We make electric motors and want to add an AC servo motor with an 80 mm frame, for builders of small machine axes and gearboxes. It will run from our existing 200 V drive.

1. Output: 750 W at 3000 rpm, 2.4 N m continuous, 7.1 N m peak, 4500 rpm top speed. The drive gives 4 A rms continuously and 17 A at the crest.
2. Continuous duty on a metal machine plate, in air up to 40 °C.
3. Mounting: 80 mm square face, pilot 70 h7 and 3 mm high, four 6 mm holes on a 90 mm circle. Customers put M5 screws in from the motor's side.
4. Shaft: 19 h6, 35 mm long, with a 6 x 6 mm key and an M5 thread in its end.
5. Shaft loads while running: 392 N radial at the middle of the shaft end, and 147 N axial either way. The bearings must last 10,000 hours at 3000 rpm with both loads at full value.
6. Built-in position feedback, 20 bits a turn, sent over a serial pair from a 5 V supply.
7. No more than 125 mm behind the mounting face, 60 mm above the shaft's axis (free leads apart) and 2.8 kg.
8. Two flying leads, at least 150 mm long, with our four-way and six-way plugs. A pull on a lead must not reach its electrical joints.
9. IP65, apart from the shaft passage and the plugs. Gear oil may reach the shaft.
10. Volume: 60,000 a year. Factory cost: 70 euros or less.
11. Our windings are machine-made; we have no bench for laying coils by hand. Nor do we have people to turn each encoder to its zero.

## Design

**1. What the ratings ask**

2.4 N m at 3000 rpm (314 rad/s) is 754 W. The radial load acts 17.5 mm in front of the mounting face. With bearing centres at 14 and 81.5 mm behind that face, the front bearing carries 392 x 99 / 67.5 = 575 N and the rear one 183 N. These loads, heat in a small frame, and 60,000 motors a year at 70 euros decide most of what follows.

**2. A body that lets the mounting screws past**

The screws stand 45 mm from the axis, inside the corners of an 80 mm square. A plain square body would block them, so four flutes run along it. Their roots lie 39.4 mm from the axis, which leaves 5.6 mm to each screw's centre; an M5 cap head needs 4.25 mm.

The flutes also limit the stator. A 75 mm bore leaves 1.9 mm of wall at the flute and at least 2.3 mm at the flat sides. A 78 mm bore would leave 0.4 mm.

**3. Extruded housing between two castings**

A one-piece cast housing saves a joint, but 1.5° of draft over 73.5 mm makes the wall 1.9 mm thicker at one end. Milling from solid misses the cost aim. I choose a 6063-T6 extrusion, which needs no draft and brings four 3.3 mm screw channels at the core size of M4. Flange and rear bracket are die-cast in A380, with 0.5 mm of stock on machined faces. O-rings seal both spigots.

**4. A stator that a machine can wind**

A one-piece stator would have to be wound through openings 2 mm wide at the bore, with a lane kept free for the needle. I split it into twelve T-shaped segments, each wound from outside.

- Each tooth takes 40 turns of 0.75 mm copper. Four coils in series make a phase of 4 x 0.19 = 0.76 ohm.
- Copper loss at 4 A is 3 x 16 x 0.76 = 36 W cold, and about 50 W hot.
- A ring board joins all 24 coil ends, so no one routes coil ends by hand.
- Filled epoxy buries the end turns and carries heat to the housing. I estimate 115 °C in the winding and 100 °C at the frame, still to be tested.

The closed ring is 75.1 mm across and is shrunk into the 75 mm bore with the housing at 170 °C. Aluminium grows faster than steel, so only about 0.03 mm of grip remains at 100 °C. A 2.5 mm dowel through the housing therefore backs it up: 7.1 N m at 37.5 mm radius is 189 N, or 39 MPa of shear.

**5. Rotor: eight poles without rough running**

Twelve teeth and eight poles cog 24 times a turn, every 15°. The magnets stand in two rows turned 7.5° apart, so the main cogging of one row opposes that of the other. Both rows use the same core stack, one turned over.

The sixteen N45SH magnets weigh 7 g each. At 4500 rpm one pulls outward with about 0.007 x 0.0205 x 471² = 32 N, or 0.1 MPa on its bond. Glass tape is wound over them. The air gap is 0.4 mm. I estimate 2.47 N m at 4 A and 7.2 N m at 12 A rms, to be tested.

**6. Which bearing holds the shaft**

Fixing the front bearing would put the difference in thermal growth between shaft and housing into the encoder's gap. I bond the rear outer ring into its bracket, next to the encoder, and let the front one slide under a 75 N wave washer.

- Front, 6004 (C = 9.4 kN): (9400/575)³ million turns, about 24,000 h.
- Rear, 6002 (C = 5.6 kN): a push adds to the washer, so thrust is 222 N. The equivalent load is 0.56 x 183 + 1.53 x 222 = 442 N, which gives about 11,300 h.
- A push bears on the bracket's shoulder. A pull puts at most 147 N on the rear bond's 905 mm², or 0.16 MPa.

The C45 shaft sees 392 x 25.5 = 10 N m of bending at the front bearing's edge, or 15 MPa on the 19 mm that begins just in front of it.

**7. Twenty bits from a glass disc**

A magnetic ring with eight pole pairs would need each period split 131,072 ways. A disc with 2048 lines needs 512. At 16 mm radius its lines are 0.049 mm apart, so the LED is a collimated point source.

A finer gap would give more contrast, but a full pull moves the shaft, by my estimate, up to 0.17 mm. I set 0.5 mm between disc and slit plate. A collar on the hub meets the bracket after 0.3 mm, before glass can touch glass.

Dowels and a peg clock the parts. The remaining angle is measured on the test stand and stored in the encoder, so nobody turns it by hand.

**8. Leads and sealing**

The power lead has four 0.75 mm² cores. It leaves forward through a silicone bush under its own cover. The encoder lead leaves the rear cover through a rubber seal. A flanged ferrule crimped on each sheath takes a pull: the power lead's bears on a rib of its cover, the encoder lead's on the seal. The earth core has more slack than the phases and parts last.

An FKM lip seal keeps gear oil out of the front bearing. One for a 20 mm shaft would need a step that begins in front of the mounting face, and leave only about 33 of the 35 mm at 19 mm. So the seal is 19 x 35 x 5 mm, though it may have to be made to order, and the step up to the bearing's 20 mm stands behind it. Flat gaskets seal both covers, and moulded feet limit their squeeze to 0.2 mm.

**Making**

- Progressive dies: stator and rotor sheets of 0.5 mm M400-50A, locked into stacks by dimples. The last sheet of a stack is pierced, so that stacks part.
- Moulds: covers, lead outlet and coil end caps in PBT-GF30 V0; optics holder in PPS-GF40. All have draft and cored sections.
- Rubber moulds: bush, grommet and outlet seal.
- Steel-rule dies: gaskets, label and PET slot liners.
- Lathe and mill: shaft, encoder hub, and the working faces of housing and castings.
- Blanked and reamed: the rotor's two brass balance plates.
- Etched in FR4: ring board and encoder board.
- Bought: bearings, seals, magnets, glass, electronic parts, leads, dowels, screws and the hot-surface sign.

**Assembly**

1. Fit end caps and liners to each stack, and wind it.
2. Close twelve segments in a collet, laser-weld the joints, and solder the ring board.
3. Shrink the housing on, and pot under vacuum.
4. Fit the grommet, and solder the phases while the back is open.
5. Build and balance the rotor, fit its bearings warm, and bond it into the bracket.
6. Slide the rotor in from behind. Fit earth, lead cover and flange. A thin sleeve over the keyway guards the seal's lip as the flange goes on.
7. Fit shim and hub, and check the collar's gap. Fit the optics, set and bond slit plate and disc, then fit the board.
8. Plug in the encoder lead, close the cover, test, and store the zero.

For service, four screws open the encoder. Replacing the power lead means taking out the rotor, because its phases are soldered behind the stator.

**Check against the brief**

1. Torque, speed and current: to be tested; the estimates pass the two torques by only 3% and 1%, so the stack may have to grow. At 4500 rpm I estimate 182 V with cold magnets, of the drive's 200 V.
2. Continuous duty at 40 °C: to be tested. The PET liner, good for about 130 °C, has some 15 °C in hand and the leads' 105 °C sheaths only 5 °C, and a 100 °C frame is hot to touch. So the mounting instructions must ask for a guard or a place out of reach, and the housing carries a hot-surface sign on its side. A guard slows the air, so the heat test has to include one. The encoder's LED and detector have no temperature limit named yet, and must be chosen for the heat they meet.
3. Mounting face: met, 80 mm square with a pilot of 70 h7 x 3 mm and four 6 mm holes on a 90 mm circle; an M5 head clears the flute by 1.4 mm.
4. Shaft end: met. It stands out 35 mm, with its key and thread, and is 19 mm thick all the way; the step up to 20 mm begins 5.6 mm behind the mounting face.
5. Shaft loads and life: fatigue life met by calculation, 11,300 h at the rear bearing, which is the shorter-lived; the grease's life near 100 °C is to be tested, and the parts list has yet to name a grease for that heat.
6. Feedback: 2048 x 512 gives 20 bits by calculation, but the chips that split the lines, store the zero and send the angle are not drawn, and must be added to the encoder board; accuracy to be tested. The wide gap costs some contrast.
7. Size: met, 112 mm long (limit 125) and 53 mm above the axis (limit 60). Mass: estimated at 2.5 kg, to be tested.
8. Leads: length met, over 170 mm each. Pull: to be tested.
9. IP65: to be tested. The lead cover's two screws go through the housing's wall outside the gasket, so thread locker has to seal them, and the NBR gasket and outlet seal work near their limit of about 100 °C; unless the heat test finds them cooler, both have to change to FKM. The lip seal stops oil but does not make the shaft passage IP65.
10. Cost: not costed; quotes at 60,000 a year have to be summed against the 70 euros before release. The extrusion, castings, stamped segments and moulded optics holder serve it.
11. Labour: met for the coils, which are machine-wound on open segments. Storing the zero spares turning each encoder, but waits for the chip missing under 6.

design.py (build123d, millimetres) builds the pieces and their assembly, and ends with product, the parts list, where each made piece names the folder of its shop programs. Its other words: bodies: what moves as one, the first standing still; joins: how the copies of a body hold; joints: a tree, each at 0 in the pose drawn; flexible: thin and springy; cables: drawn only; order: each copy with the way it comes from, and how far; show: about six seconds of the product at work; stands: false if it is held, hung or bolted down; mounted: what a wall, door or bench holds; in_place: wound, tied or threaded where it sits; carries: the load of its use; yearly: how many are made in a year; spec: the ratings, loads, sizes and flows of such a product; drives: what moves each axis; tools: tool points with their payload. Part 1 of 2:

FILE: design.py
"""AC servo motor: 80 mm frame, 750 W, 200 V, 3000 rpm, 12 teeth and 8 poles, optical encoder, flying leads.

Pieces on the motor's axis have z along the shaft, from the mounting face to the rear, and y up.
Pieces on top of the motor have y to the rear and z up.
"""

import math

from build123d import *


# ---- Frame
FRAME = 80
AXIS_HEIGHT = FRAME / 2
FLUTE = 25.5  # from the axis to the walls of the corner flutes
FLUTE_R = 8
SHOULDER_R = 4
PORT = (-21.4, 35.5)  # one of the four M4 frame screws, which stand in a pinwheel
COVER_PORT = (20.8, 35)  # one of the four M3 screws of the encoder cover
HOUSING_FRONT = 10
HOUSING_REAR = 83.5
BRACKET_REAR = 86
BODY_LENGTH = 112
EDGE = 0.5  # chamfers and lead-ins
STOCK = 0.5  # on die-cast faces that are machined
CAST_DRAFT = 1.5
CORE_DRAFT, ROOT_R = 3, 0.8
MOULD_DRAFT, PIN_DRAFT = 1, 0.6
CLEAR_M3, CLEAR_M4 = 3.4, 4.5

# ---- Dowels ISO 2338 and a peg, which clock the stator and the encoder's optics to the housing, and its hub to the shaft
DOWEL_D = 2.5
DOWEL_PRESS, DOWEL_SLIP = DOWEL_D - 0.02, DOWEL_D + 0.1
STATOR_DOWEL_AT, STATOR_DOWEL_L = 64, 4  # through the housing's top, under the lead cover
BRACKET_DOWEL_AT, BRACKET_DOWEL_L, BRACKET_DOWEL_HOLE = (15.5, -37.2), 8, 7
HUB_DOWEL_AT, HUB_DOWEL_L, HUB_DOWEL_OUT = (0, 5.3), 6, 2
HOLDER_PEG_AT, HOLDER_PEG_L, HOLDER_PEG_HOLE = (24, 0), 1.2, 1.6

# ---- Flange: standard servo face, pilot 70 h7 x 3, four holes of 6 on a circle of 90
FLANGE_T = 8
FLANGE_R = 5.5
PILOT_D, PILOT_H = 70, 3
BOLT_CIRCLE, BOLT_HOLE = 90, 6
POCKET_W, POCKET_DEPTH = 8.5, 5
RECESS_D, RECESS_DEPTH = 30, 2.5
LIP_D, LIP_T = 23, 1
SEAL_D, SEAL_W = 35, 5  # shaft seal 19 x 35 x 5
SEAL_AT = RECESS_DEPTH + LIP_T - PILOT_H
SEAL_SEAT = SEAL_AT + SEAL_W + EDGE
FLANGE_HUB_D, FLANGE_HUB_END = 48, 18
FLANGE_FLOOR = 1  # the back of the pilot's plate
RIB_T, FLANGE_RIBS, BRACKET_RIBS = 2.4, 8, 3
CORED_D = 5  # lightening holes in the lobes that carry no screw

# ---- Spigots, with grooves for O-rings of 1.5 cord
FRONT_BORE, STATOR_BORE = 74, 75
SPIGOT_H, SPIGOT_WALL, SPIGOT_PLAY = 4, 3, 0.05
CORD = 1.5
GROOVE_W, GROOVE_DEPTH, GROOVE_LAND = 2, 1.15, 0.6
FRONT_RING_D, REAR_RING_D = 71, 72

# ---- Housing
HOUSING_L = HOUSING_REAR - HOUSING_FRONT
BAND_W, BAND_DEPTH, BAND_R = 30, 0.2, 1  # the shallow band along each side
CHANNEL_D = 3.3  # extruded screw channels at the core size of M4
PORT_THREAD = 14
COVER_THREAD, COVER_DRILL = 10, 13
WINDOW_W, WINDOW_L, WINDOW_AT, WINDOW_R = 9, 5.5, 74.75, 2.5  # for the phase wires
GROMMET_WALL, GROMMET_GRIP = 1, 0.3  # lines the window
EARTH_AT = (-11.6, 74)

# ---- Bearings: 6004 in front, 6002 behind
FRONT_BEARING = (20, 42, 12, 27)  # bore, outside, width, inner ring's outside
REAR_BEARING = (15, 32, 9, 20.4)  # clearance C3: it takes the thrust, and keeps some play on its tight journal
WAVE_WASHER_OD, WAVE_WASHER_ID, WAVE_WASHER_T = 41.6, 35, 0.5
WAVE_WASHER_HIGH, WAVE_WASHER_FREE = 2, 4
FRONT_BEARING_AT = SEAL_SEAT + WAVE_WASHER_HIGH
REAR_BEARING_AT = BRACKET_REAR - REAR_BEARING[2]
FRONT_SEAT = FRONT_BEARING[1] + 0.02  # H7: the outer ring slides
REAR_SEAT = REAR_BEARING[1] + 0.03  # H7: the outer ring is bonded
JOURNAL_GRIP = 0.01  # k5
SHIM_OD, SHIM_T = 21, 0.5  # DIN 988: its thickness is chosen to set the encoder's gaps

# ---- Rear bracket
WEB_FRONT, PLATFORM_AT, PLATFORM_D = 84, 87, 67
BRACKET_HUB_D, BRACKET_HUB_END = 38, 75.5
OPTICS_PILOT_D, OPTICS_PILOT_END = 41, 88.5
BRACKET_HOLE, RELIEF_D, RELIEF_DEPTH = 22, 28, 0.6
EAR_CIRCLE, EAR_COUNT, BOSS_D, BOSS_END = 56, 3, 7, 81

# ---- Shaft: 19 h6 x 35, keyway for a key DIN 6885 6 x 6, end thread M5
SHAFT_D, SHAFT_OUT = 19, 35
BLEND_R, BLEND_END = 6, FRONT_BEARING_AT  # the blend up to the front bearing's journal, behind the seal
KEY_W, KEY_L, KEYWAY_L, KEYWAY_DEPTH = 6, 22, 25, 3.5
KEYWAY_W = KEY_W - 0.02  # P9: the key is driven in
END_THREAD, END_THREAD_L, END_DRILL_L = 5, 10, 14
END_RECESS_D, END_RECESS_DEPTH = 11, 0.4
COLLAR_D = 24.5
CORE_BORE, CORE_GRIP = 22, 0.06  # knurled seat, drawn plain over its crests
CORE_KEYWAY_W, CORE_KEYWAY_FLOOR = 3, 9.9  # clocks the poles to the key and the encoder's hub
NECK_D = 19.5
TAIL_END, TAIL_PLAY = 92, 0.01  # g5
TAIL_THREAD, TAIL_THREAD_L, TAIL_DRILL_L = 4, 9, 12

# ---- Stator: twelve T-shaped segments
TEETH = 12
SHEET, SHEETS = 0.5, 86
DIMPLE_W, DIMPLE_H, DIMPLE_GRIP = 2.6, 0.3, 0.02
STATOR_DIMPLES = [(26, 90), (31.5, 90)]  # radius and angle
STACK_AT = 24.5
STACK_L = SHEET * SHEETS
STACK_END = STACK_AT + STACK_L
STATOR_GRIP = 0.1  # in an H6 bore; 0.16 of play at 170 C, and 0.03 of grip left at 100 C
STATOR_ID = 46
TOOTH_W, TIP_W = 7, 10
TIP_AT, NECK_AT, YOKE_AT = 23.4, 24.3, 32.5
SLOT_R = 0.6
LOCK_AT, LOCK_D, LOCK_PLAY = 35.6, 1.4, 0.04  # rib and groove on the yoke's edges
WELD_VEE = 0.4  # sinks the seam between two segments under the fit
BACK_GROOVE_AT, BACK_GROOVE_R = 35.9, 0.3  # takes the stator's dowel
PEG_AT, PEG_D, PEG_L = (1.8, 34.4), 1.2, 2  # pegs of the insulators
PEG_SLOT = 1.5  # one peg stands in a hole, the other in a slot that points at it

LINER_T, LINER_LAP, FLAP_LAP = 0.2, 2, 4.5  # the film stands out past both ends of the stack
LINER_LIP, FLAP_TO = 6.2, 23.7
COIL_IN, COIL_OUT = NECK_AT + LINER_T, YOKE_AT - LINER_T
WIRE_D = 0.82  # 0.75 of copper
COIL_STEPS = [(COIL_IN, 3), (25.7, 4), (28.4, 5)]  # from where, how many layers: 9, 9, 9, 8 and 5 turns, drawn as one solid
CAP_WALL, BRIDGE_R = 1.1, 0.7
BRIDGE_H = LINER_LAP + BRIDGE_R
INNER_WALL = (11, CAP_WALL, 5.1)  # width, thickness, height
OUTER_WALL = (7.6, CAP_WALL, 7.5)
CAP_BASE = (15.6, 3.2, CAP_WALL)
PIN_AT = (5.6, 33.9)
PIN_D, PIN_L, PIN_FLOOR = 1, 8, 1.3
PIN_WAIST_D, PIN_WAIST_L = 0.7, 0.8  # anchors the pin in its boss
PIN_BOSS_D, PIN_BOSS_H = 2.7, 5.2
RING_BOARD_OD, RING_BOARD_ID, RING_BOARD_T = 73, 47.5, 1.2
RING_BOARD_AT = STACK_END + OUTER_WALL[2]  # 1.1 clear of the end turns
RING_BOARD_BACK = RING_BOARD_AT + RING_BOARD_T
PIN_HOLE, PHASE_HOLE = 1.2, 1.4
PHASE_PADS = [(-5.2, 26), (0, 26.5), (5.2, 26)]  # W, V, U
WIRE_NOTCH_R, WIRE_NOTCH_AT = 4, 36.8  # in the board's rim, under the window
RESIN_FRONT = [(49, 18.8), (54, 16.5)]  # diameter and z of the potting's front face, which steps back round the flange's hub
RESIN_REAR = 78.7  # 1.9 over the pins' tips
WIRE_CHANNEL = [(3.4, 38), (3.4, 32.5), (7.5, 27), (7.5, 24.3)]  # one side of the way that stays open for the phase wires

# ---- Rotor: eight poles in two rows, offset against cogging
POLES, ROWS, ROW_OFFSET = 8, 2, 7.5
CORE_D, CORE_FLAT = 41.8, 18.9
CORE_TAB_W, CORE_TAB_AT = CORE_KEYWAY_W - 0.1, CORE_KEYWAY_FLOOR + 0.1
STACKING_CIRCLE, STACKING_HOLE = 30, 3
ROTOR_DIMPLES = [(STACKING_CIRCLE / 2, 45 + 90 * k) for k in range(4)]
MAGNET_W, MAGNET_T, MAGNET_EDGE, MAGNET_CROWN = 14.6, 3.5, 1.4, 8
MAGNET_L = STACK_L / ROWS
MAGNET_PLAY = 0.1
WRAP_T = 0.2
PLATE_D, PLATE_T = 44, 3

# ---- Encoder
TRACK_R = 16
HUB_AT = BRACKET_REAR + SHIM_T
HUB_D, HUB_L = 19.5, 12.1
HUB_BORE_L, HUB_WEB = 6, 2.5
HUB_SCREW_BORE = 7.6
STOP_GAP = 0.3  # a full pull moves the shaft 0.17 at most; after a blow the collar meets the bracket before the glass meets the slit plate
STOP_D, STOP_T = 25, 1.5
DISC_D, DISC_BORE, DISC_T = 38, 11, 1
DISC_ROOM = 0.3  # round the hub's spigot, to centre the disc by its track
DISC_AT = HUB_AT + HUB_L
SLIT_GAP = 0.5
SLIT_W, SLIT_T, SLIT_ROOM = 4.4, 1, 0.15
HOLDER_WALL, HOLDER_H, HOLDER_PLAY = 1.8, 14.6, 0.1
HOLDER_FLOOR_AT, HOLDER_FLOOR_T, HOLDER_HOLE = 7, 1.8, 26
EAR_D, EAR_T = 7.5, 2.2
POST_CIRCLE, POST_D, POST_TURN = 50, 4.8, 60
TAPPING_HOLE, TAPPING_DEPTH, TAPPING_CLEAR = 1.9, 9, 2.4
POD_D, POD_AT = 6.6, 5.8
LED_D, LED_L, LED_FLANGE_D, LED_FLANGE_T = 3, 4.2, 3.8, 1
LED_PITCH, LED_WIRE, LED_BEND, LED_LEADS_R = 2.54, 0.5, 2.2, 25.5
LED_NOTCH = (5, 3.6)
ENCODER_BOARD_D, ENCODER_BOARD_HOLE, BOARD_T = 57, 8, 1.6  # the hole lets a key reach the hub's screw
ENCODER_BOARD_AT = PLATFORM_AT + HOLDER_H
DETECTOR = (5, 5, 1.2)
SOCKET, SOCKET_AT, SOCKET_TURN = (9.5, 4.1, 4.25), 18, -90  # JST GH, five ways, side entry
BOARD_PLUG = (7.4, 5.7, 3.2)

# ---- Encoder cover
COVER_L = BODY_LENGTH - BRACKET_REAR
COVER_WALL = 2.2
COVER_DRAFT = 0.75
COVER_EDGE_R = 0.8
GASKET_T, GASKET_GAP = 1, 0.8  # sheet of 50 Shore A
NOTCH_R, NOTCH_L = 4, 6.5
PAD_HALF, PAD_H = 15, 2
WELL_D, WELL_FLOOR, COVER_FOOT_D = 6.1, 5, 5.9  # for the cover's screws
COVER_SLOT = (8.4, 10.4, 1.5)  # width, length and corners of the opening that passes the board's plug and the ferrule
OUTLET_HOLE_DEPTH, OUTLET_HOLE_FLOOR = 6.6, 1.2  # blind, in ribs inside the cover

# ---- Encoder lead outlet
OUTLET, OUTLET_R = (22, 15.5, 5.2), 3
OUTLET_AT = 94.6
OUTLET_SCREWS, OUTLET_WELL_D, OUTLET_WELL_DEPTH = 15.2, 4.6, 1.6
OUTLET_LEAN, OUTLET_BORE_AT = 25, 93.8
OUTLET_SEAL, OUTLET_POCKET = (10.2, 12.4, 3.3), (11, 13.2, 2.9)  # squeezed, the seal fills its pocket
SEAL_NOSE = 3  # along the lead into the cover, so that it grips 6 of sheath all round
OUTLET_PLAY = 0.2  # round the lead and the seal's nose
ENCODER_LEAD_D, LEAD_GRIP = 6, 0.6

# ---- Ferrules, crimped on both sheaths: their flanges take a pull on the lead
FERRULE_L, FERRULE_T = 3.5, 0.4
POWER_FERRULE_D, ENCODER_FERRULE_D = 9.6, 8

# ---- Power lead cover
LEAD_SCREW_AT, LEAD_SCREWS = 65.2, 28
LEAD_BASE = (35.6, 53, 84)  # width, front, rear
LEAD_TOP = (30.4, 53.4, 77.5)
LEAD_BAND, LEAD_H = 5, 13
LEAD_WALL = 2
LEAD_R = 1.2
LEAD_NOTCH_W, LEAD_NOTCH_FLOOR = 6.6, 4
POWER_LEAD_D, POWER_LEAD_H, ARCH_W = 6.8, 5, 7.4
BUSH_W, BUSH_L = 11, 5  # the pocket
BUSH_SQUEEZE, BUSH_PLAY = 0.4, 0.4  # squeezed, the bush fills its pocket
RIB_WALL = 1.3
LEAD_GASKET_WEB, LEAD_FOOT_D = 3, 4.8

# ---- Plugs: Mini-Universal Mate-N-Lok, 4.14 pitch
PLUG_PITCH, PLUG_L, PLUG_BACK = 4.14, 23.7, 12
POWER_PLUG_AT, ENCODER_PLUG_AT = (-49, 88), (-65, 108)

# ---- Rating label
LABEL, LABEL_AT = (21, 29, 0.1), 98.3

# ---- Hot-surface sign, a triangle in the housing's side band
SIGN_SIDE, SIGN_T, SIGN_AT = 25, 0.1, 47

LOW = (Align.CENTER, Align.CENTER, Align.MIN)
HIGH = (Align.CENTER, Align.CENTER, Align.MAX)
FLIP = Rot(0, 180, 0)


def tan(degrees):
    return math.tan(math.radians(degrees))


def turned(point, degrees):
    c, s = math.cos(math.radians(degrees)), math.sin(math.radians(degrees))
    return (point[0] * c - point[1] * s, point[0] * s + point[1] * c)


def pinwheel(point, count=4):
    return [turned(point, 360 / count * k) for k in range(count)]


def mirrored(point):
    return (-point[0], point[1])


BOLT_HOLES = pinwheel(turned((BOLT_CIRCLE / 2, 0), 45))
EARS = pinwheel((EAR_CIRCLE / 2, 0), EAR_COUNT)
POSTS = pinwheel(turned((POST_CIRCLE / 2, 0), POST_TURN), EAR_COUNT)
PINS = pinwheel(PIN_AT, TEETH) + pinwheel(mirrored(PIN_AT), TEETH)
TOP_HOLES = [(-LEAD_SCREWS / 2, LEAD_SCREW_AT), (LEAD_SCREWS / 2, LEAD_SCREW_AT), EARTH_AT]


def fluted(inset=0):
    """The body's outline: a square with four corner flutes that clear the mounting bolts."""
    with BuildSketch() as outline:
        Rectangle(FRAME - 2 * inset, FRAME - 2 * inset)
        with GridLocations(FRAME, FRAME, 2, 2):
            Rectangle(FRAME - 2 * (FLUTE - inset), FRAME - 2 * (FLUTE - inset), mode=Mode.SUBTRACT)
        fillet(outline.vertices().sort_by_distance((0, 0, 0))[4:], SHOULDER_R - inset)
        fillet([v for v in outline.vertices() if abs(abs(v.X) - abs(v.Y)) < 0.01], FLUTE_R + inset)
    return outline.sketch


def lobes(port, radius):
    """The four lobes of a pinwheel, out to a radius round their screws."""
    side = 2 * radius + 4
    with BuildSketch() as corners:
        with PolarLocations(0, 4):
            with Locations((port[0] + math.copysign(side / 2 - radius, port[0]), port[1] + side / 2 - radius + 2)):
                RectangleRounded(side, side + 4, radius)
    return corners.sketch


def drafted(sketch, amount, angle):
    """A sketch drawn out along its normal, narrowing by the draft angle."""
    prisms = []
    for face in sketch.faces():
        start = Plane(face) if amount > 0 else -Plane(face)
        prism = Solid.extrude(face, start.z_dir * abs(amount))
        prisms.append(prism.draft([f for f in prism.faces() if abs(f.normal_at().dot(start.z_dir)) < 0.5], start, angle))
    return Part(prisms)


def pegs(places, d, start, end, angle=CORE_DRAFT):
    """Round bosses or cores, d across at their start, that narrow by the draft angle."""
    tip = d - 2 * abs(end - start) * tan(angle)
    with BuildPart() as cones:
        with Locations(*[(*p, min(start, end)) for p in places]):
            Cone(*((d / 2, tip / 2) if end > start else (tip / 2, d / 2)), abs(end - start), align=LOW)
    return cones.part


def section(points):
    """A half section through the axis, from (diameter, z) corners."""
    with BuildSketch(Plane.XZ) as half:
        with BuildLine():
            Polyline(*[(d / 2, z) for d, z in points], close=True)
        make_face()
    return half.sketch


def spigot_profile(bore, face, way):
    """A spigot's outside from its tip to its face, as (diameter, z)."""
    d, tip = bore - SPIGOT_PLAY, face + way * SPIGOT_H
    return [(d - 2 * EDGE, tip), (d, tip - way * EDGE), (d, face)]


def groove_section(bore, face, way):
    near, far = face + way * GROOVE_LAND, face + way * (GROOVE_LAND + GROOVE_W)
    return section([(bore - 2 * GROOVE_DEPTH, near), (bore, near), (bore, far), (bore - 2 * GROOVE_DEPTH, far)])


# ======================================================================== frame

FLANGE_BORE = [(FRONT_SEAT + 2 * EDGE, FLANGE_HUB_END), (FRONT_SEAT, FLANGE_HUB_END - EDGE), (FRONT_SEAT, SEAL_SEAT), (SEAL_D + 0.6, SEAL_SEAT),
               (SEAL_D, SEAL_SEAT - 0.8), (SEAL_D, SEAL_AT), (LIP_D, SEAL_AT), (LIP_D, SEAL_AT - LIP_T)]
FLANGE_RECESS = [(RECESS_D + 2 * EDGE, -PILOT_H), (RECESS_D, -PILOT_H + EDGE), (RECESS_D, SEAL_AT - LIP_T)]
FLANGE_PILOT = [(PILOT_D - 2 * EDGE, -PILOT_H), (PILOT_D, -PILOT_H + EDGE), (PILOT_D, 0)]
BEYOND = 1.5 * FRAME  # a diameter that clears the flange's corners


def ribbed_core(outside, hub, floor, mouth, ribs):
    """The room between a casting's hub and its spigot, with rounded roots at floor and ribs."""
    with BuildPart() as room:
        add(pegs([(0, 0)], outside, mouth, floor))
        for solid in (hub, *ribs):
            add(solid, mode=Mode.SUBTRACT)
        fillet([e for e in room.edges() if all(abs(v.Z - mouth) > 0.01 for v in e.vertices())], ROOT_R)
    return room.part


def stepped_core(points):
    """The pin that cores a casting's bore, with rounded steps."""
    with BuildPart() as pin:
        revolve(section([(0, points[0][1]), *points, (0, points[-1][1])]), Axis.Z)
        fillet([e for ring in pin.edges().filter_by(GeomType.CIRCLE).group_by(Axis.Z)[1:-1] for e in ring], ROOT_R * 0.75)
    return pin.part


def flange_casting():
    """The flange as it leaves the die, parted at the back of its ears."""
    rear, tip, core = HOUSING_FRONT + STOCK, HOUSING_FRONT + SPIGOT_H, 2 * tan(CORE_DRAFT)
    seat, seal, lip = FRONT_SEAT - STOCK, SEAL_D - STOCK, LIP_D - 2 * STOCK
    hub = pegs([(0, 0)], FLANGE_HUB_D, FLANGE_FLOOR, FLANGE_HUB_END, CAST_DRAFT)
    with BuildSketch(Plane.XY.offset(FLANGE_FLOOR)) as ribs:
        with PolarLocations((FLANGE_HUB_D + FRONT_BORE) / 4, FLANGE_RIBS, 180 / FLANGE_RIBS):
            Rectangle((FRONT_BORE - FLANGE_HUB_D) / 2 + RIB_T, RIB_T + 0.6)
    with BuildSketch(Plane.XY.offset(FLANGE_T)) as plate:
        RectangleRounded(FRAME, FRAME, FLANGE_R)
    with BuildPart() as casting:
        add(drafted(plate.sketch, -FLANGE_T - STOCK, CAST_DRAFT))
        add(drafted(Pos(0, 0, FLANGE_T) * fluted(), rear - FLANGE_T, CAST_DRAFT))
        add(pegs([(0, 0)], PILOT_D + 2 * STOCK, -STOCK, -PILOT_H))
        add(pegs([(0, 0)], FRONT_BORE + 2 * STOCK, rear, tip))
        add(hub)
        add(ribbed_core(FRONT_BORE - 2 * SPIGOT_WALL, hub, FLANGE_FLOOR, tip, [drafted(ribs.sketch, FLANGE_T - FLANGE_FLOOR, CORE_DRAFT)]), mode=Mode.SUBTRACT)
        add(stepped_core([(seat, FLANGE_HUB_END), (seat - core * (FLANGE_HUB_END - SEAL_SEAT), SEAL_SEAT + STOCK), (seal, SEAL_SEAT + STOCK),
                          (seal - core * SEAL_SEAT, SEAL_AT + STOCK), (lip, SEAL_AT + STOCK), (lip - core * PILOT_H, -PILOT_H)]), mode=Mode.SUBTRACT)
        # screw pockets, open to the edge
        with BuildSketch(Plane.XY.offset(POCKET_DEPTH), mode=Mode.PRIVATE) as pockets:
            with PolarLocations(0, 4):
                with Locations((PORT[0], PORT[1] + POCKET_W / 2)):
                    SlotCenterToCenter(POCKET_W, POCKET_W - core * POCKET_DEPTH / 2, rotation=90)
        add(drafted(pockets.sketch, -POCKET_DEPTH - STOCK, -CORE_DRAFT), mode=Mode.SUBTRACT)
        add(pegs(pinwheel(mirrored(PORT)), CORED_D, rear, PILOT_H), mode=Mode.SUBTRACT)
        add(pegs(BOLT_HOLES, BOLT_HOLE - STOCK, -STOCK, FLANGE_T), mode=Mode.SUBTRACT)
    return casting.part


def flange_face():
    """The mounting face's outline, where its edge is broken."""
    lost = FLANGE_T * tan(CAST_DRAFT) + EDGE
    with BuildSketch() as face:
        RectangleRounded(FRAME - 2 * lost, FRAME - 2 * lost, FLANGE_R - lost)
    return face.sketch


def make_flange():
    casting = flange_casting()
    spigot = spigot_profile(FRONT_BORE, HOUSING_FRONT, 1)
    with BuildPart() as flange:
        add(casting)
        revolve(section([*FLANGE_PILOT, (BEYOND, 0), (BEYOND, -PILOT_H)]), Axis.Z, mode=Mode.SUBTRACT)
        revolve(section([*spigot, (BEYOND, HOUSING_FRONT), (BEYOND, spigot[0][1])]), Axis.Z, mode=Mode.SUBTRACT)
        revolve(groove_section(FRONT_BORE, HOUSING_FRONT, 1), Axis.Z, mode=Mode.SUBTRACT)
        revolve(section([(0, FLANGE_HUB_END), *FLANGE_BORE, *FLANGE_RECESS[::-1], (0, -PILOT_H)]), Axis.Z, mode=Mode.SUBTRACT)
        with BuildSketch():
            Circle(BEYOND / 2)
        rim = extrude(amount=2 * EDGE, mode=Mode.PRIVATE)
        add(rim - extrude(flange_face(), amount=2 * EDGE, taper=-45, mode=Mode.PRIVATE), mode=Mode.SUBTRACT)
        with Locations(*BOLT_HOLES):
            Hole(BOLT_HOLE / 2, HOUSING_FRONT + 1)
        with Locations(*pinwheel(PORT)):
            Hole(CLEAR_M4 / 2, HOUSING_FRONT + 1)
    return flange.part


STEP_AT = STACK_AT - HOUSING_FRONT  # the shoulder that the stator stops on
HOUSING_BORE = [(STATOR_BORE + 2 * EDGE, HOUSING_L), (STATOR_BORE, HOUSING_L - EDGE), (STATOR_BORE, STEP_AT), (FRONT_BORE, STEP_AT), (FRONT_BORE, EDGE), (FRONT_BORE + 2 * EDGE, 0)]
SEAM = 0.3  # chamfer round the housing's ends


def side_bands():
    with BuildSketch() as bands:
        with PolarLocations(FRAME / 2 - BAND_DEPTH, 2):
            RectangleRounded(4 * BAND_R, BAND_W + BAND_R, BAND_R, align=(Align.MIN, Align.CENTER))
    return bands.sketch


def make_housing():
    with BuildPart() as housing:
        extrude(fluted(), amount=HOUSING_L)
        chamfer(housing.edges().group_by(Axis.Z)[0] + housing.edges().group_by(Axis.Z)[-1], SEAM)
        extrude(side_bands(), amount=HOUSING_L, mode=Mode.SUBTRACT)
        revolve(section([(0, HOUSING_L), *HOUSING_BORE, (0, 0)]), Axis.Z, mode=Mode.SUBTRACT)
        with Locations(*pinwheel(PORT)):
            Cylinder(CHANNEL_D / 2, HOUSING_L, align=LOW, mode=Mode.SUBTRACT)
            with Locations((0, 0, 0), (0, 0, HOUSING_L - PORT_THREAD)):
                Cylinder(4 / 2, PORT_THREAD, align=LOW, mode=Mode.SUBTRACT)  # M4
        with Locations(*[(*p, HOUSING_L) for p in pinwheel(COVER_PORT)]):
            Cylinder(3 / 2, COVER_THREAD, align=HIGH, mode=Mode.SUBTRACT)  # M3
            Cylinder(2.5 / 2, COVER_DRILL, align=HIGH, mode=Mode.SUBTRACT)
        with Locations((*BRACKET_DOWEL_AT, HOUSING_L)):
            Cylinder(DOWEL_SLIP / 2, BRACKET_DOWEL_HOLE, align=HIGH, mode=Mode.SUBTRACT)
        with BuildSketch(Plane((0, FRAME / 2, -HOUSING_FRONT), (-1, 0, 0), (0, 1, 0))):
            with Locations((0, WINDOW_AT)):
                RectangleRounded(WINDOW_W, WINDOW_L, WINDOW_R)
            with Locations(*TOP_HOLES):
                Circle(3 / 2)  # M3
            with Locations((0, STATOR_DOWEL_AT)):
                Circle(DOWEL_PRESS / 2)
        extrude(amount=-FRAME / 8, mode=Mode.SUBTRACT)
    return housing.part


BRACKET_BORE = [(REAR_SEAT + 2 * EDGE, BRACKET_HUB_END), (REAR_SEAT, BRACKET_HUB_END + EDGE), (REAR_SEAT, BRACKET_REAR), (RELIEF_D, BRACKET_REAR),
                (RELIEF_D, BRACKET_REAR + RELIEF_DEPTH), (BRACKET_HOLE, BRACKET_REAR + RELIEF_DEPTH), (BRACKET_HOLE, OPTICS_PILOT_END)]
BRACKET_BACK = [(OPTICS_PILOT_D - 2 * EDGE, OPTICS_PILOT_END), (OPTICS_PILOT_D, OPTICS_PILOT_END - EDGE), (OPTICS_PILOT_D, PLATFORM_AT),
                (PLATFORM_D - 2 * EDGE, PLATFORM_AT), (PLATFORM_D, PLATFORM_AT - EDGE), (PLATFORM_D, BRACKET_REAR)]


def bracket_casting():
    """The rear bracket as it leaves the die, parted at the back of its rim."""
    front, rear, tip = HOUSING_REAR - STOCK, BRACKET_REAR + STOCK, HOUSING_REAR - SPIGOT_H
    core, back = 2 * tan(CORE_DRAFT), OPTICS_PILOT_END + STOCK
    seat, hole, floor = REAR_SEAT - STOCK, BRACKET_HOLE - 2 * STOCK, BRACKET_REAR - STOCK
    hub, bosses = pegs([(0, 0)], BRACKET_HUB_D + 2 * STOCK, WEB_FRONT, BRACKET_HUB_END), pegs(EARS, BOSS_D, WEB_FRONT, BOSS_END)
    with BuildSketch(Plane.XY.offset(WEB_FRONT)) as ribs:
        with PolarLocations((BRACKET_HUB_D + STATOR_BORE) / 4, BRACKET_RIBS, POST_TURN):
            Rectangle((STATOR_BORE - BRACKET_HUB_D) / 2 + RIB_T, RIB_T)
    with BuildPart() as casting:
        add(drafted(Pos(0, 0, rear) * fluted(), front - rear, CAST_DRAFT))
        for d, start, end in ((STATOR_BORE + 2 * STOCK, front, tip), (PLATFORM_D + 2 * STOCK, rear, PLATFORM_AT + STOCK), (OPTICS_PILOT_D + 2 * STOCK, PLATFORM_AT + STOCK, back)):
            add(pegs([(0, 0)], d, start, end))
        add(hub)
        add(ribbed_core(STATOR_BORE - 2 * SPIGOT_WALL, hub, WEB_FRONT, tip, [drafted(ribs.sketch, BOSS_END + STOCK - WEB_FRONT, CORE_DRAFT), bosses]), mode=Mode.SUBTRACT)
        add(stepped_core([(seat, BRACKET_HUB_END), (seat - core * (floor - BRACKET_HUB_END), floor), (hole, floor), (hole - core * (back - floor), back)]), mode=Mode.SUBTRACT)
    return casting.part


def make_rear_bracket():
    casting = bracket_casting()
    spigot, back = spigot_profile(STATOR_BORE, HOUSING_REAR, -1), OPTICS_PILOT_END + STOCK
    with BuildPart() as bracket:
        add(casting)
        revolve(section([*spigot, (BEYOND, HOUSING_REAR), (BEYOND, spigot[0][1])]), Axis.Z, mode=Mode.SUBTRACT)
        revolve(groove_section(STATOR_BORE, HOUSING_REAR, -1), Axis.Z, mode=Mode.SUBTRACT)
        revolve(section([(0, BRACKET_HUB_END), *BRACKET_BORE, *BRACKET_BACK, (BEYOND, BRACKET_REAR), (BEYOND, back), (0, back)]), Axis.Z, mode=Mode.SUBTRACT)
        for places, d in ((pinwheel(PORT), CLEAR_M4), (pinwheel(COVER_PORT), CLEAR_M3), (EARS, 3), ([BRACKET_DOWEL_AT], DOWEL_PRESS)):
            with Locations(*[(*p, PLATFORM_AT) for p in places]):
                Hole(d / 2, PLATFORM_AT - BOSS_END)
        with Locations((*HOLDER_PEG_AT, PLATFORM_AT)):
            Cylinder(DOWEL_SLIP / 2, HOLDER_PEG_HOLE, align=HIGH, mode=Mode.SUBTRACT)
    return bracket.part


# ======================================================================== stator

SLOT_HALF = 180 / TEETH  # from a tooth's middle to the slot's
SLOT_CORNER = (YOKE_AT * tan(SLOT_HALF), YOKE_AT)


def dimple_places(dimples):
    return [Rot(0, 0, angle) * Pos(radius, 0) for radius, angle in dimples]


def dimpled(blank, dimples):
    """A sheet with half-sheared dimples, which are pressed into the pits of the next."""
    with BuildPart() as sheet:
        extrude(blank, amount=SHEET)
        with Locations(*dimple_places(dimples)):
            Box(DIMPLE_W, DIMPLE_W, DIMPLE_H, align=LOW, mode=Mode.SUBTRACT)
            with Locations((0, 0, SHEET)):
                Box(DIMPLE_W + DIMPLE_GRIP, DIMPLE_W + DIMPLE_GRIP, DIMPLE_H, align=LOW)
    return sheet.part


def pierced(blank, dimples):
    """The sheet that ends a stack: the die punches its dimples right through."""
    with BuildPart() as sheet:
        extrude(blank, amount=SHEET)
        with Locations(*dimple_places(dimples)):
            Box(DIMPLE_W, DIMPLE_W, SHEET, align=LOW, mode=Mode.SUBTRACT)
    return sheet.part


def stator_blank():
    far = STATOR_BORE
    side = [(TIP_W / 2, STATOR_ID / 4 + TIP_W), (TIP_W / 2, TIP_AT), (TOOTH_W / 2, NECK_AT), (TOOTH_W / 2, YOKE_AT), SLOT_CORNER, (far * tan(SLOT_HALF), far)]
    with BuildSketch() as tee:
        Polygon(*side, *[mirrored(p) for p in side[::-1]], align=None)
        fillet([v for v in tee.vertices() if abs(abs(v.X) - TOOTH_W / 2) < 0.01], SLOT_R)
        Circle((STATOR_BORE + STATOR_GRIP) / 2, mode=Mode.INTERSECT)
        Circle(STATOR_ID / 2, mode=Mode.SUBTRACT)
        chamfer([tee.vertices().sort_by(Axis.X)[k] for k in (0, -1)], WELD_VEE)
        with Locations(turned((0, LOCK_AT), SLOT_HALF)):
            Circle(LOCK_D / 2)
        with Locations(turned((0, LOCK_AT), -SLOT_HALF)):
            Circle((LOCK_D + LOCK_PLAY) / 2, mode=Mode.SUBTRACT)
        with Locations((0, BACK_GROOVE_AT)):
            RectangleRounded(DOWEL_SLIP, STATOR_DOWEL_L, BACK_GROOVE_R, align=(Align.CENTER, Align.MIN), mode=Mode.SUBTRACT)
        with Locations(PEG_AT):
            Circle(PEG_D / 2, mode=Mode.SUBTRACT)
        with Locations(mirrored(PEG_AT)):
            SlotOverall(PEG_SLOT, PEG_D, mode=Mode.SUBTRACT)
    return tee.sketch


def make_stator_lamination():
    return dimpled(stator_blank(), STATOR_DIMPLES)


def make_stator_end_lamination():
    return pierced(stator_blank(), STATOR_DIMPLES)


LINER_L, FLAP_L = STACK_L + 2 * LINER_LAP, STACK_L + 2 * FLAP_LAP
FLAP_END = (FLAP_TO * tan(SLOT_HALF), FLAP_TO)
FOLD_BACK = tan((90 + SLOT_HALF) / 2)  # from the slot's corner to where the flap's fold begins, for a radius of 1
FLAP_W = math.dist(SLOT_CORNER, FLAP_END) - SLOT_R * FOLD_BACK


def make_slot_liner():
    """Film round one side of a coil: over the shoe, along tooth and yoke, and down the slot's middle as a flap between the phases."""
    tooth, coil = TOOTH_W / 2, TOOTH_W / 2 + LINER_T
    outside = [(LINER_LIP, NECK_AT), (tooth, NECK_AT), (tooth, YOKE_AT), SLOT_CORNER, FLAP_END]
    inside = [(LINER_LIP, COIL_IN), (coil, COIL_IN), (coil, COIL_OUT), (SLOT_CORNER[0] - LINER_T * FOLD_BACK, COIL_OUT), Vector(FLAP_END) + turned((-LINER_T, 0), -SLOT_HALF)]
    with BuildPart() as liner:
        with BuildSketch():
            with BuildLine():
                FilletPolyline(*outside, radius=SLOT_R)
                FilletPolyline(*inside, radius=SLOT_R - LINER_T)
                for end in (0, -1):
                    Line(outside[end], inside[end])
            make_face()
        extrude(amount=LINER_L / 2, both=True)
        with BuildSketch():
            with Locations(Location(FLAP_END, -SLOT_HALF)):
                Rectangle(LINER_T, FLAP_W, align=(Align.MAX, Align.MIN))
        extrude(amount=FLAP_L / 2, both=True)
    return liner.part


def make_front_insulator():
    """End cap of one tooth. It stands on the stack's end face, flush with the slot, so that the liners lap it. Its pegs reach into the yoke."""
    with BuildPart() as cap:
        with BuildSketch(Plane.XZ.offset(-NECK_AT + CAP_WALL / 2)) as bridge:
            Rectangle(TOOTH_W, BRIDGE_H, align=(Align.CENTER, Align.MIN))
            fillet(bridge.vertices().group_by(Axis.Y)[-1], BRIDGE_R)
        extrude(amount=NECK_AT - YOKE_AT - CAP_WALL)
        for (width, thick, high), at in ((INNER_WALL, NECK_AT - CAP_WALL), (OUTER_WALL, YOKE_AT), (CAP_BASE, YOKE_AT)):
            with BuildSketch():
                with Locations((0, at)):
                    Rectangle(width, thick, align=(Align.CENTER, Align.MIN))
            extrude(amount=high, taper=MOULD_DRAFT)
        with BuildSketch():
            with Locations((0, (NECK_AT + YOKE_AT) / 2)):
                Rectangle(TOOTH_W - 2 * CAP_WALL, YOKE_AT - NECK_AT)
        extrude(amount=BRIDGE_H - CAP_WALL, taper=MOULD_DRAFT, mode=Mode.SUBTRACT)  # cored for even walls
        add(pegs([PEG_AT, mirrored(PEG_AT)], PEG_D, 0, -PEG_L, MOULD_DRAFT))
    return cap.part


def make_rear_insulator():
    """The same cap with two bosses, which are moulded round the coil's pins."""
    plain, pin = make_front_insulator(), make_coil_pin()
    with BuildPart() as cap:
        add(plain)
        with BuildSketch():
            with Locations((0, YOKE_AT + CAP_WALL / 2)):
                Rectangle(2 * PIN_AT[0], CAP_WALL)
        extrude(amount=PIN_BOSS_H - 1, taper=MOULD_DRAFT)
        with BuildSketch():
            with Locations(PIN_AT, mirrored(PIN_AT)):
                Circle(PIN_BOSS_D / 2)
        extrude(amount=PIN_BOSS_H, taper=MOULD_DRAFT)
        with Locations((*PIN_AT, PIN_FLOOR), (*mirrored(PIN_AT), PIN_FLOOR)):
            add(pin, mode=Mode.SUBTRACT)
    return cap.part


def coil_turns():
    width, length = TOOTH_W + 2 * LINER_T, STACK_L + 2 * BRIDGE_H
    with BuildPart() as coil:
        for start, layers in COIL_STEPS:
            build = WIRE_D * (1 + (layers - 1) * math.sqrt(3) / 2)  # each layer lies in the grooves of the last
            with BuildSketch(Plane.XZ.offset(-start)):
                RectangleRounded(width + 2 * build, length + 2 * build, BRIDGE_R + build)
                RectangleRounded(width, length, BRIDGE_R, mode=Mode.SUBTRACT)
            extrude(amount=start - COIL_OUT)
        ends = coil.faces().filter_by(Plane.XZ).sort_by(Axis.Y)
        chamfer([e for end in (ends[0], ends[-1]) for e in end.inner_wires()[0].edges()], WIRE_D / 3)
    return coil.part


def make_coil():
    """The winding of one tooth, about the middle of the stack. Its two ends are wrapped round the rear pins."""
    turns, wrap_at = coil_turns(), STACK_L / 2 + PIN_BOSS_H
    with BuildPart() as coil:
        add(turns)
        for x, y in (PIN_AT, mirrored(PIN_AT)):
            with BuildSketch(Plane.XY.offset(wrap_at)):
                with Locations((x, y)):
                    Circle(PIN_D / 2 + WIRE_D)
                    Circle(PIN_D / 2, mode=Mode.SUBTRACT)
            extrude(amount=2 * WIRE_D)
            with BuildSketch(Plane.XZ.offset(-COIL_OUT + WIRE_D)):
                with Locations((x - math.copysign(WIRE_D, x), wrap_at + WIRE_D * 0.6)):
                    Circle(WIRE_D / 2)
            extrude(amount=COIL_OUT - y - WIRE_D * 0.2)
    return coil.part


def make_coil_pin():
    with BuildPart() as pin:
        Cylinder(PIN_D / 2, PIN_L, align=LOW)
        chamfer(pin.edges().filter_by(GeomType.CIRCLE), 0.15)
        with BuildSketch(Plane.XY.offset(PIN_WAIST_L)):
            Circle(PIN_D)
            Circle(PIN_WAIST_D / 2, mode=Mode.SUBTRACT)
        extrude(amount=PIN_WAIST_L, mode=Mode.SUBTRACT)
    return pin.part


def make_ring_board():
    with BuildPart() as board:
        with BuildSketch():
            Circle(RING_BOARD_OD / 2)
            Circle(RING_BOARD_ID / 2, mode=Mode.SUBTRACT)
            with Locations((0, WIRE_NOTCH_AT)):
                Circle(WIRE_NOTCH_R, mode=Mode.SUBTRACT)
            with Locations(*PINS):
                Circle(PIN_HOLE / 2, mode=Mode.SUBTRACT)
            with Locations(*PHASE_PADS):
                Circle(PHASE_HOLE / 2, mode=Mode.SUBTRACT)
        extrude(amount=RING_BOARD_T)
    return board.part


def potting(outline, coil, *buried):
    """Resin cast round the twelve wound teeth at one end of the stack, with z outward from its end face.
    It also fills the slots and the grooves in the back; that is left out"""
    middle, liner = Pos(0, 0, -STACK_L / 2), make_slot_liner()
    with BuildPart() as sector:
        revolve(Rot(0, 0, 90 - SLOT_HALF) * section(outline), Axis.Z, 2 * SLOT_HALF)
        for solid in (*buried, middle * coil, middle * liner, middle * FLIP * liner):
            add(solid, mode=Mode.SUBTRACT)
    with BuildPart() as resin:
        with PolarLocations(0, TEETH):
            add(sector.solids().sort_by(SortBy.VOLUME)[-1])
    return resin.part


def make_front_resin():
    face = [(d, STACK_AT - z) for d, z in RESIN_FRONT]
    return potting([(STATOR_ID, 0), (STATOR_ID, face[0][1]), *face, (FRONT_BORE, face[-1][1]), (FRONT_BORE, 0)], coil_turns(), make_front_insulator())


def make_rear_resin():
    """It buries the ring board and the coils' pins. A plug in the window keeps the way to the three phase pads open."""
    high, board = RESIN_REAR - STACK_END, Pos(0, 0, RING_BOARD_AT - STACK_END) * ring(RING_BOARD_OD, RING_BOARD_ID, RING_BOARD_T)
    pins = [Pos(*p, PIN_FLOOR) * make_coil_pin() for p in (PIN_AT, mirrored(PIN_AT))]
    cast = potting([(STATOR_ID, 0), (STATOR_ID, high), (STATOR_BORE, high), (STATOR_BORE, 0)], make_coil(), make_rear_insulator(), *pins, board)
    with BuildPart() as resin:
        add(cast)
        with BuildSketch(Plane.XY.offset(high)):
            Polygon(*WIRE_CHANNEL[::-1], *[mirrored(p) for p in WIRE_CHANNEL], align=None)
        extrude(amount=RING_BOARD_BACK - RESIN_REAR, mode=Mode.SUBTRACT)
        with Locations((0, PIN_AT[1], high)):
            Box(2 * WIRE_CHANNEL[0][0], WIRE_NOTCH_R, RESIN_REAR - WINDOW_AT + WINDOW_L / 2, align=(Align.CENTER, Align.MIN, Align.MAX), mode=Mode.SUBTRACT)
    return resin.part


# ======================================================================== rotor

FRONT_JOURNAL, REAR_JOURNAL = FRONT_BEARING[0] + JOURNAL_GRIP, REAR_BEARING[0] + JOURNAL_GRIP
CORE_SEAT, TAIL_D = CORE_BORE + CORE_GRIP, REAR_BEARING[0] - TAIL_PLAY
COLLAR_AT, SEAT_AT, SEAT_END = FRONT_BEARING_AT + FRONT_BEARING[2], STACK_AT - PLATE_T, STACK_END + PLATE_T
BLEND_AT = BLEND_END - math.sqrt(BLEND_R ** 2 - (BLEND_R - (FRONT_JOURNAL - SHAFT_D) / 2) ** 2)
SHAFT_FRONT = [(SHAFT_D - 2 * EDGE, -SHAFT_OUT), (SHAFT_D, -SHAFT_OUT + EDGE), (SHAFT_D, BLEND_AT), (FRONT_JOURNAL, BLEND_END), (FRONT_JOURNAL, COLLAR_AT),
               (COLLAR_D - 2 * EDGE, COLLAR_AT), (COLLAR_D, COLLAR_AT + EDGE), (COLLAR_D, SEAT_AT)]
SHAFT_REAR = [(TAIL_D - 2 * EDGE, TAIL_END), (TAIL_D, TAIL_END - EDGE), (TAIL_D, BRACKET_REAR), (REAR_JOURNAL, BRACKET_REAR - EDGE), (REAR_JOURNAL, REAR_BEARING_AT), (NECK_D - 2 * EDGE, REAR_BEARING_AT),
              (NECK_D, REAR_BEARING_AT - EDGE), (NECK_D, SEAT_END + 1.5), (CORE_SEAT - 2 * EDGE, SEAT_END + 1.5), (CORE_SEAT, SEAT_END), (CORE_SEAT, SEAT_AT), (COLLAR_D, SEAT_AT)]
KEYWAY_FLOOR = SHAFT_D / 2 - KEYWAY_DEPTH
CORE_KEYWAY_AT = STACK_AT - CORE_KEYWAY_W / 2
END_MOUTH, TAIL_MOUTH = END_THREAD + 1.2, TAIL_THREAD + 1  # 60 degree centres


def make_shaft():
    front, mouth = -SHAFT_OUT, -SHAFT_OUT + END_RECESS_DEPTH
    outline = [(d / 2, z) for d, z in [*SHAFT_FRONT[3:], *SHAFT_REAR[-2::-1], (0, TAIL_END), (0, front), *SHAFT_FRONT[:3]]]
    with BuildPart() as shaft:
        with BuildSketch(Plane.XZ):
            with BuildLine():
                Polyline(*outline)
                RadiusArc(outline[-1], outline[0], BLEND_R)
            make_face()
        revolve(axis=Axis.Z)
        revolve(section([(0, front), (END_RECESS_D, front), (END_RECESS_D, mouth), (END_MOUTH, mouth), (END_THREAD, mouth + (END_MOUTH - END_THREAD) / 2 / tan(30)), (END_THREAD, front + END_THREAD_L),
                         (4.2, front + END_THREAD_L), (4.2, front + END_DRILL_L), (0, front + END_DRILL_L + 4.2 / 2 / tan(70))]), Axis.Z, mode=Mode.SUBTRACT)
        revolve(section([(0, TAIL_END), (TAIL_MOUTH, TAIL_END), (TAIL_THREAD, TAIL_END - (TAIL_MOUTH - TAIL_THREAD) / 2 / tan(30)), (TAIL_THREAD, TAIL_END - TAIL_THREAD_L),
                         (3.3, TAIL_END - TAIL_THREAD_L), (3.3, TAIL_END - TAIL_DRILL_L), (0, TAIL_END - TAIL_DRILL_L - 3.3 / 2 / tan(70))]), Axis.Z, mode=Mode.SUBTRACT)
        with BuildSketch(Plane((0, KEYWAY_FLOOR, front), (0, 0, 1), (0, 1, 0))):
            SlotOverall(2 * KEYWAY_L, KEYWAY_W)
        extrude(amount=KEY_W, mode=Mode.SUBTRACT)
        with BuildSketch(Plane((0, CORE_KEYWAY_FLOOR, REAR_BEARING_AT), (0, 0, 1), (0, 1, 0))):
            SlotOverall(2 * (REAR_BEARING_AT - CORE_KEYWAY_AT), CORE_KEYWAY_W)
        extrude(amount=CORE_KEYWAY_W, mode=Mode.SUBTRACT)
        with Locations((*HUB_DOWEL_AT, TAIL_END)):
            Cylinder(DOWEL_PRESS / 2, HUB_DOWEL_L, align=HIGH, mode=Mode.SUBTRACT)
    return shaft.part


def make_key():
    with BuildPart() as key:
        Box(KEY_W, KEY_W, KEY_L, align=(Align.CENTER, Align.MIN, Align.MIN))
        chamfer(key.edges(), 0.3)
    return key.part


def rotor_blank():
    """The poles stand half the rows' offset from the tab, so that the second stack is the first one turned over."""
    with BuildSketch() as disc:
        Circle(CORE_D / 2)
        with PolarLocations(CORE_FLAT, POLES, -ROW_OFFSET / 2):
            Rectangle(MAGNET_T, MAGNET_W + MAGNET_PLAY, align=(Align.MIN, Align.CENTER), mode=Mode.SUBTRACT)  # ribs between the flats place the magnets
        Circle(CORE_BORE / 2, mode=Mode.SUBTRACT)
        with Locations((0, CORE_TAB_AT)):
            RectangleRounded(CORE_TAB_W, CORE_TAB_W, SHEET / 2, align=(Align.CENTER, Align.MIN))
        with PolarLocations(STACKING_CIRCLE / 2, 2):
            Circle(STACKING_HOLE / 2, mode=Mode.SUBTRACT)
    return disc.sketch

def make_rotor_lamination():
    return dimpled(rotor_blank(), ROTOR_DIMPLES)


def make_rotor_end_lamination():
    return pierced(rotor_blank(), ROTOR_DIMPLES)


def make_magnet():
    """A loaf with thin edges. The origin is on the rotor's axis."""
    crown, half = CORE_FLAT + MAGNET_T, MAGNET_W / 2
    angle = math.degrees(math.asin(MAGNET_CROWN / 2 / crown))
    with BuildPart() as magnet:
        with BuildSketch():
            with BuildLine():
                top = CenterArc((0, 0), crown, -angle, 2 * angle)
                TangentArc(top @ 1, (CORE_FLAT + MAGNET_EDGE, half), tangent=top % 1)
                TangentArc(top @ 0, (CORE_FLAT + MAGNET_EDGE, -half), tangent=-(top % 0))
                Polyline((CORE_FLAT + MAGNET_EDGE, half), (CORE_FLAT, half), (CORE_FLAT, -half), (CORE_FLAT + MAGNET_EDGE, -half))
            make_face()
        extrude(amount=MAGNET_L)
    return magnet.part


def ring(outside, inside, length):
    with BuildPart() as body:
        with BuildSketch():
            Circle(outside / 2)
            Circle(inside / 2, mode=Mode.SUBTRACT)
        extrude(amount=length)
    return body.part


def make_magnet_wrap():
    """The tape sags a little between the magnets, and is drawn as a plain ring"""
    return ring(2 * (CORE_FLAT + MAGNET_T + WRAP_T), 2 * (CORE_FLAT + MAGNET_T), STACK_L)


def make_balance_plate():
    return ring(PLATE_D, CORE_BORE, PLATE_T)


# ======================================================================== bearings and seals


def ball_track(size, play=0):
    """The room that the balls sweep, which locks the two rings together."""
    bore, outside, width, land = size
    with BuildPart() as track:
        with Locations((0, 0, width / 2)):
            Torus((bore + outside) / 4, (outside + bore - 2 * land) / 4 + 1.1 - play)
    return track.part


def bearing_inner(size):
    bore, _, width, land = size
    with BuildPart() as inner:
        add(ring(land, bore, width))
        chamfer(inner.edges().filter_by(GeomType.CIRCLE).group_by(SortBy.RADIUS)[0], 0.3)
        add(ball_track(size), mode=Mode.SUBTRACT)
    return inner.part


def bearing_outer(size):
    """The outer ring, with balls and seals as one"""
    bore, outside, width, land = size
    rim, gap = outside + bore - land, land + 0.1
    with BuildPart() as outer:
        revolve(section([(gap, 0.3), (rim, 0.3), (rim, 0), (outside - 0.6, 0), (outside, 0.3), (outside, width - 0.3), (outside - 0.6, width), (rim, width), (rim, width - 0.3), (gap, width - 0.3)]), Axis.Z)
        add(ball_track(size, 0.02))
    return outer.part


def make_front_inner_ring():
    return bearing_inner(FRONT_BEARING)


def make_front_outer_ring():
    return bearing_outer(FRONT_BEARING)


def make_rear_inner_ring():
    return bearing_inner(REAR_BEARING)


def make_rear_outer_ring():
    return bearing_outer(REAR_BEARING)


def wave(radius):
    turns = [math.radians(10 * i) for i in range(36)]
    half = (WAVE_WASHER_HIGH - WAVE_WASHER_T) / 2
    return Edge.make_spline([(radius * math.cos(a), radius * math.sin(a), half + half * math.cos(3 * a)) for a in turns], periodic=True)


def make_wave_washer():
    with BuildPart() as washer:
        extrude(Face.make_surface_from_curves(wave(WAVE_WASHER_ID / 2), wave(WAVE_WASHER_OD / 2)), amount=WAVE_WASHER_T, dir=(0, 0, 1))
    return washer.part


def make_oil_seal():
    """It is fitted with its spring toward the driven machine, whose oil it keeps out. Case and lip are drawn as they sit."""
    r, h, w = SHAFT_D / 2, (SEAL_D - SHAFT_D) / 2, SEAL_W
    case = [(0.93, 0), (1, 0.1), (1, 0.9), (0.93, 1), (0.76, 1), (0.72, 0.95), (0.72, 0.28)]
    lip = [(0.3, 0.28), (0.25, 0.42), (0.3, 0.56), (0.3, 0.76), (0.36, 0.8), (0.36, 0.88), (0.3, 0.95), (0.23, 0.95), (0, 0.72), (0.205, 0.28), (0.22, 0)]
    with BuildPart() as seal:
        with BuildSketch(Plane.XZ):
            with BuildLine():
                Polyline(*[(r + a * h, b * w) for a, b in case], *[(r + a * w, b * w) for a, b in lip], close=True)
            make_face()
            with Locations((r + 0.34 * w, 0.66 * w)):
                Circle(0.07 * w)  # the garter spring
        revolve(axis=Axis.Z)
    return seal.part


def o_ring(bore):
    with BuildPart() as cord:
        Torus((bore + CORD) / 2, CORD / 2)
    return cord.part


def make_front_o_ring():
    return o_ring(FRONT_RING_D)


def make_rear_o_ring():
    return o_ring(REAR_RING_D)


def make_shim():
    return ring(SHIM_OD, REAR_BEARING[0], SHIM_T)


# ======================================================================== encoder

STOP_AT = OPTICS_PILOT_END + STOP_GAP - HUB_AT
HUB_SEAT, HUB_END = DISC_BORE - 2 * DISC_ROOM, HUB_L + DISC_T
HUB_OUTSIDE = [(HUB_D - 0.6, 0), (HUB_D, 0.3), (HUB_D, STOP_AT), (STOP_D, STOP_AT), (STOP_D, STOP_AT + STOP_T), (HUB_D, STOP_AT + STOP_T), (HUB_D, HUB_L), (HUB_SEAT, HUB_L), (HUB_SEAT, HUB_END - 0.3), (HUB_SEAT - 0.6, HUB_END)]
HUB_BORE = [(REAR_BEARING[0] + 0.6, 0), (REAR_BEARING[0], 0.3), (REAR_BEARING[0], HUB_BORE_L), (CLEAR_M4, HUB_BORE_L)]


def make_encoder_hub():
    seat = HUB_BORE_L + HUB_WEB
    with BuildPart() as hub:
        revolve(section([*HUB_OUTSIDE, (HUB_SCREW_BORE, HUB_END), (HUB_SCREW_BORE, seat), (CLEAR_M4, seat), *HUB_BORE[::-1]]), Axis.Z)
        with Locations((*HUB_DOWEL_AT, HUB_BORE_L)):
            Cylinder(DOWEL_SLIP / 2, HUB_DOWEL_OUT, align=LOW, mode=Mode.SUBTRACT)
    return hub.part


def make_code_disc():
    return ring(DISC_D, DISC_BORE, DISC_T)


SLIT_AT = DISC_AT - SLIT_GAP - SLIT_T
HOLDER_ID = OPTICS_PILOT_D + HOLDER_PLAY
HOLDER_OD = HOLDER_ID + 2 * HOLDER_WALL


def holder_ring():
    lean, floor_top = 2 * tan(MOULD_DRAFT), HOLDER_FLOOR_AT + HOLDER_FLOOR_T
    waist = HOLDER_ID - lean * HOLDER_FLOOR_AT
    with BuildPart() as wall:
        revolve(section([(HOLDER_ID, 0), (HOLDER_OD, 0), (HOLDER_OD - lean * HOLDER_H, HOLDER_H), (waist + lean * (HOLDER_H - floor_top), HOLDER_H), (waist, floor_top),
                         (HOLDER_HOLE + lean * HOLDER_FLOOR_T, floor_top), (HOLDER_HOLE, HOLDER_FLOOR_AT), (waist, HOLDER_FLOOR_AT)]), Axis.Z)
    return wall.part


def holder_notch():
    """The way out for the LED's leads."""
    with BuildPart() as notch:
        with BuildSketch():
            with Locations((0, -HOLDER_ID / 2)):
                Rectangle(LED_NOTCH[0], 4 * HOLDER_WALL)
        extrude(amount=LED_NOTCH[1], taper=CORE_DRAFT)
    return notch.part


def make_optics_holder():
    """A ring that keeps dust off the disc, holds LED and slit plate, and carries the board."""
    slit = SLIT_AT - PLATFORM_AT
    with BuildPart() as holder:
        add(holder_ring())
        with BuildSketch():
            with PolarLocations(EAR_CIRCLE / 2, EAR_COUNT):
                Circle(EAR_D / 2)
                Rectangle((EAR_CIRCLE - HOLDER_ID - HOLDER_WALL) / 2, EAR_D, align=(Align.MAX, Align.CENTER))
        extrude(amount=EAR_T, taper=MOULD_DRAFT)
        with BuildSketch():
            with Locations(*POSTS):
                Circle(POST_D / 2 + 0.25)
        extrude(amount=HOLDER_H, taper=MOULD_DRAFT)
        with BuildSketch():
            with PolarLocations((HOLDER_OD + 0.4) / 2, EAR_COUNT, POST_TURN):
                Rectangle(HOLDER_WALL * 1.4, HOLDER_WALL * 1.4)  # webs that tie the posts to the ring
        extrude(amount=HOLDER_H, taper=MOULD_DRAFT)
        with Locations(*EARS):
            Cylinder(CLEAR_M3 / 2, EAR_T, align=LOW, mode=Mode.SUBTRACT)
        add(pegs([HOLDER_PEG_AT], DOWEL_D, 0, -HOLDER_PEG_L))
        add(pegs(POSTS, TAPPING_HOLE + TAPPING_DEPTH * tan(PIN_DRAFT), HOLDER_H, HOLDER_H - TAPPING_DEPTH, PIN_DRAFT), mode=Mode.SUBTRACT)
        with Locations(*[(*p, HOLDER_H - TAPPING_DEPTH) for p in POSTS]):
            Cone(TAPPING_CLEAR / 2 + 0.15, TAPPING_CLEAR / 2, HOLDER_H - TAPPING_DEPTH, align=HIGH, mode=Mode.SUBTRACT)
        # the pod for the LED, with a nest for the slit plate
        with BuildSketch(Plane.XY.offset(HOLDER_FLOOR_AT), mode=Mode.PRIVATE) as pod:
            with Locations((0, -TRACK_R - 0.4)):
                RectangleRounded(POD_D + 0.6, POD_D, 1)
        for end in (POD_AT, slit + SLIT_T / 2):
            add(drafted(pod.sketch, end - HOLDER_FLOOR_AT, MOULD_DRAFT))
        with Locations((0, -TRACK_R, slit)):
            Box(SLIT_W + 2 * SLIT_ROOM, SLIT_W + 2 * SLIT_ROOM, SLIT_T, align=LOW, mode=Mode.SUBTRACT)
            Cylinder(LED_D / 2 + 0.05, slit, align=HIGH, mode=Mode.SUBTRACT)
        add(holder_notch(), mode=Mode.SUBTRACT)
    return holder.part


LED_AT = PLATFORM_AT + POD_AT - LED_FLANGE_T
LED_PADS = [(-LED_PITCH / 2, -LED_LEADS_R), (LED_PITCH / 2, -LED_LEADS_R)]


def make_led():
    """Its leads are formed: out under the holder's wall, and up through the board."""
    reach, top = TRACK_R - LED_LEADS_R, ENCODER_BOARD_AT + BOARD_T + 1 - LED_AT
    with BuildPart() as led:
        Cylinder(LED_D / 2, LED_FLANGE_T + LED_L, align=LOW)
        fillet(led.edges().sort_by(Axis.Z)[-1], LED_D / 2 - 0.1)
        Cylinder(LED_FLANGE_D / 2, LED_FLANGE_T, align=LOW)
        for x, _ in LED_PADS:
            with BuildLine() as lead:
                FilletPolyline((x, 0, LED_WIRE), (x, 0, -LED_BEND), (x, reach, -LED_BEND), (x, reach, top), radius=0.8)
            with BuildSketch(Plane((x, 0, LED_WIRE))):
                Circle(LED_WIRE / 2)
            sweep(path=lead.line)
    return led.part


def make_slit_plate():
    with BuildPart() as plate:
        Box(SLIT_W, SLIT_W, SLIT_T, align=LOW)
    return plate.part


def make_encoder_board():
    with BuildPart() as board:
        with BuildSketch():
            Circle(ENCODER_BOARD_D / 2)
            Circle(ENCODER_BOARD_HOLE / 2, mode=Mode.SUBTRACT)
            with Locations(*POSTS):
                Circle(TAPPING_CLEAR / 2, mode=Mode.SUBTRACT)
            with Locations(*LED_PADS):
                Circle(LED_WIRE / 2 + 0.15, mode=Mode.SUBTRACT)
        extrude(amount=BOARD_T)
    return board.part


def make_detector():
    with BuildPart() as chip:
        Box(*DETECTOR, align=HIGH)
    return chip.part
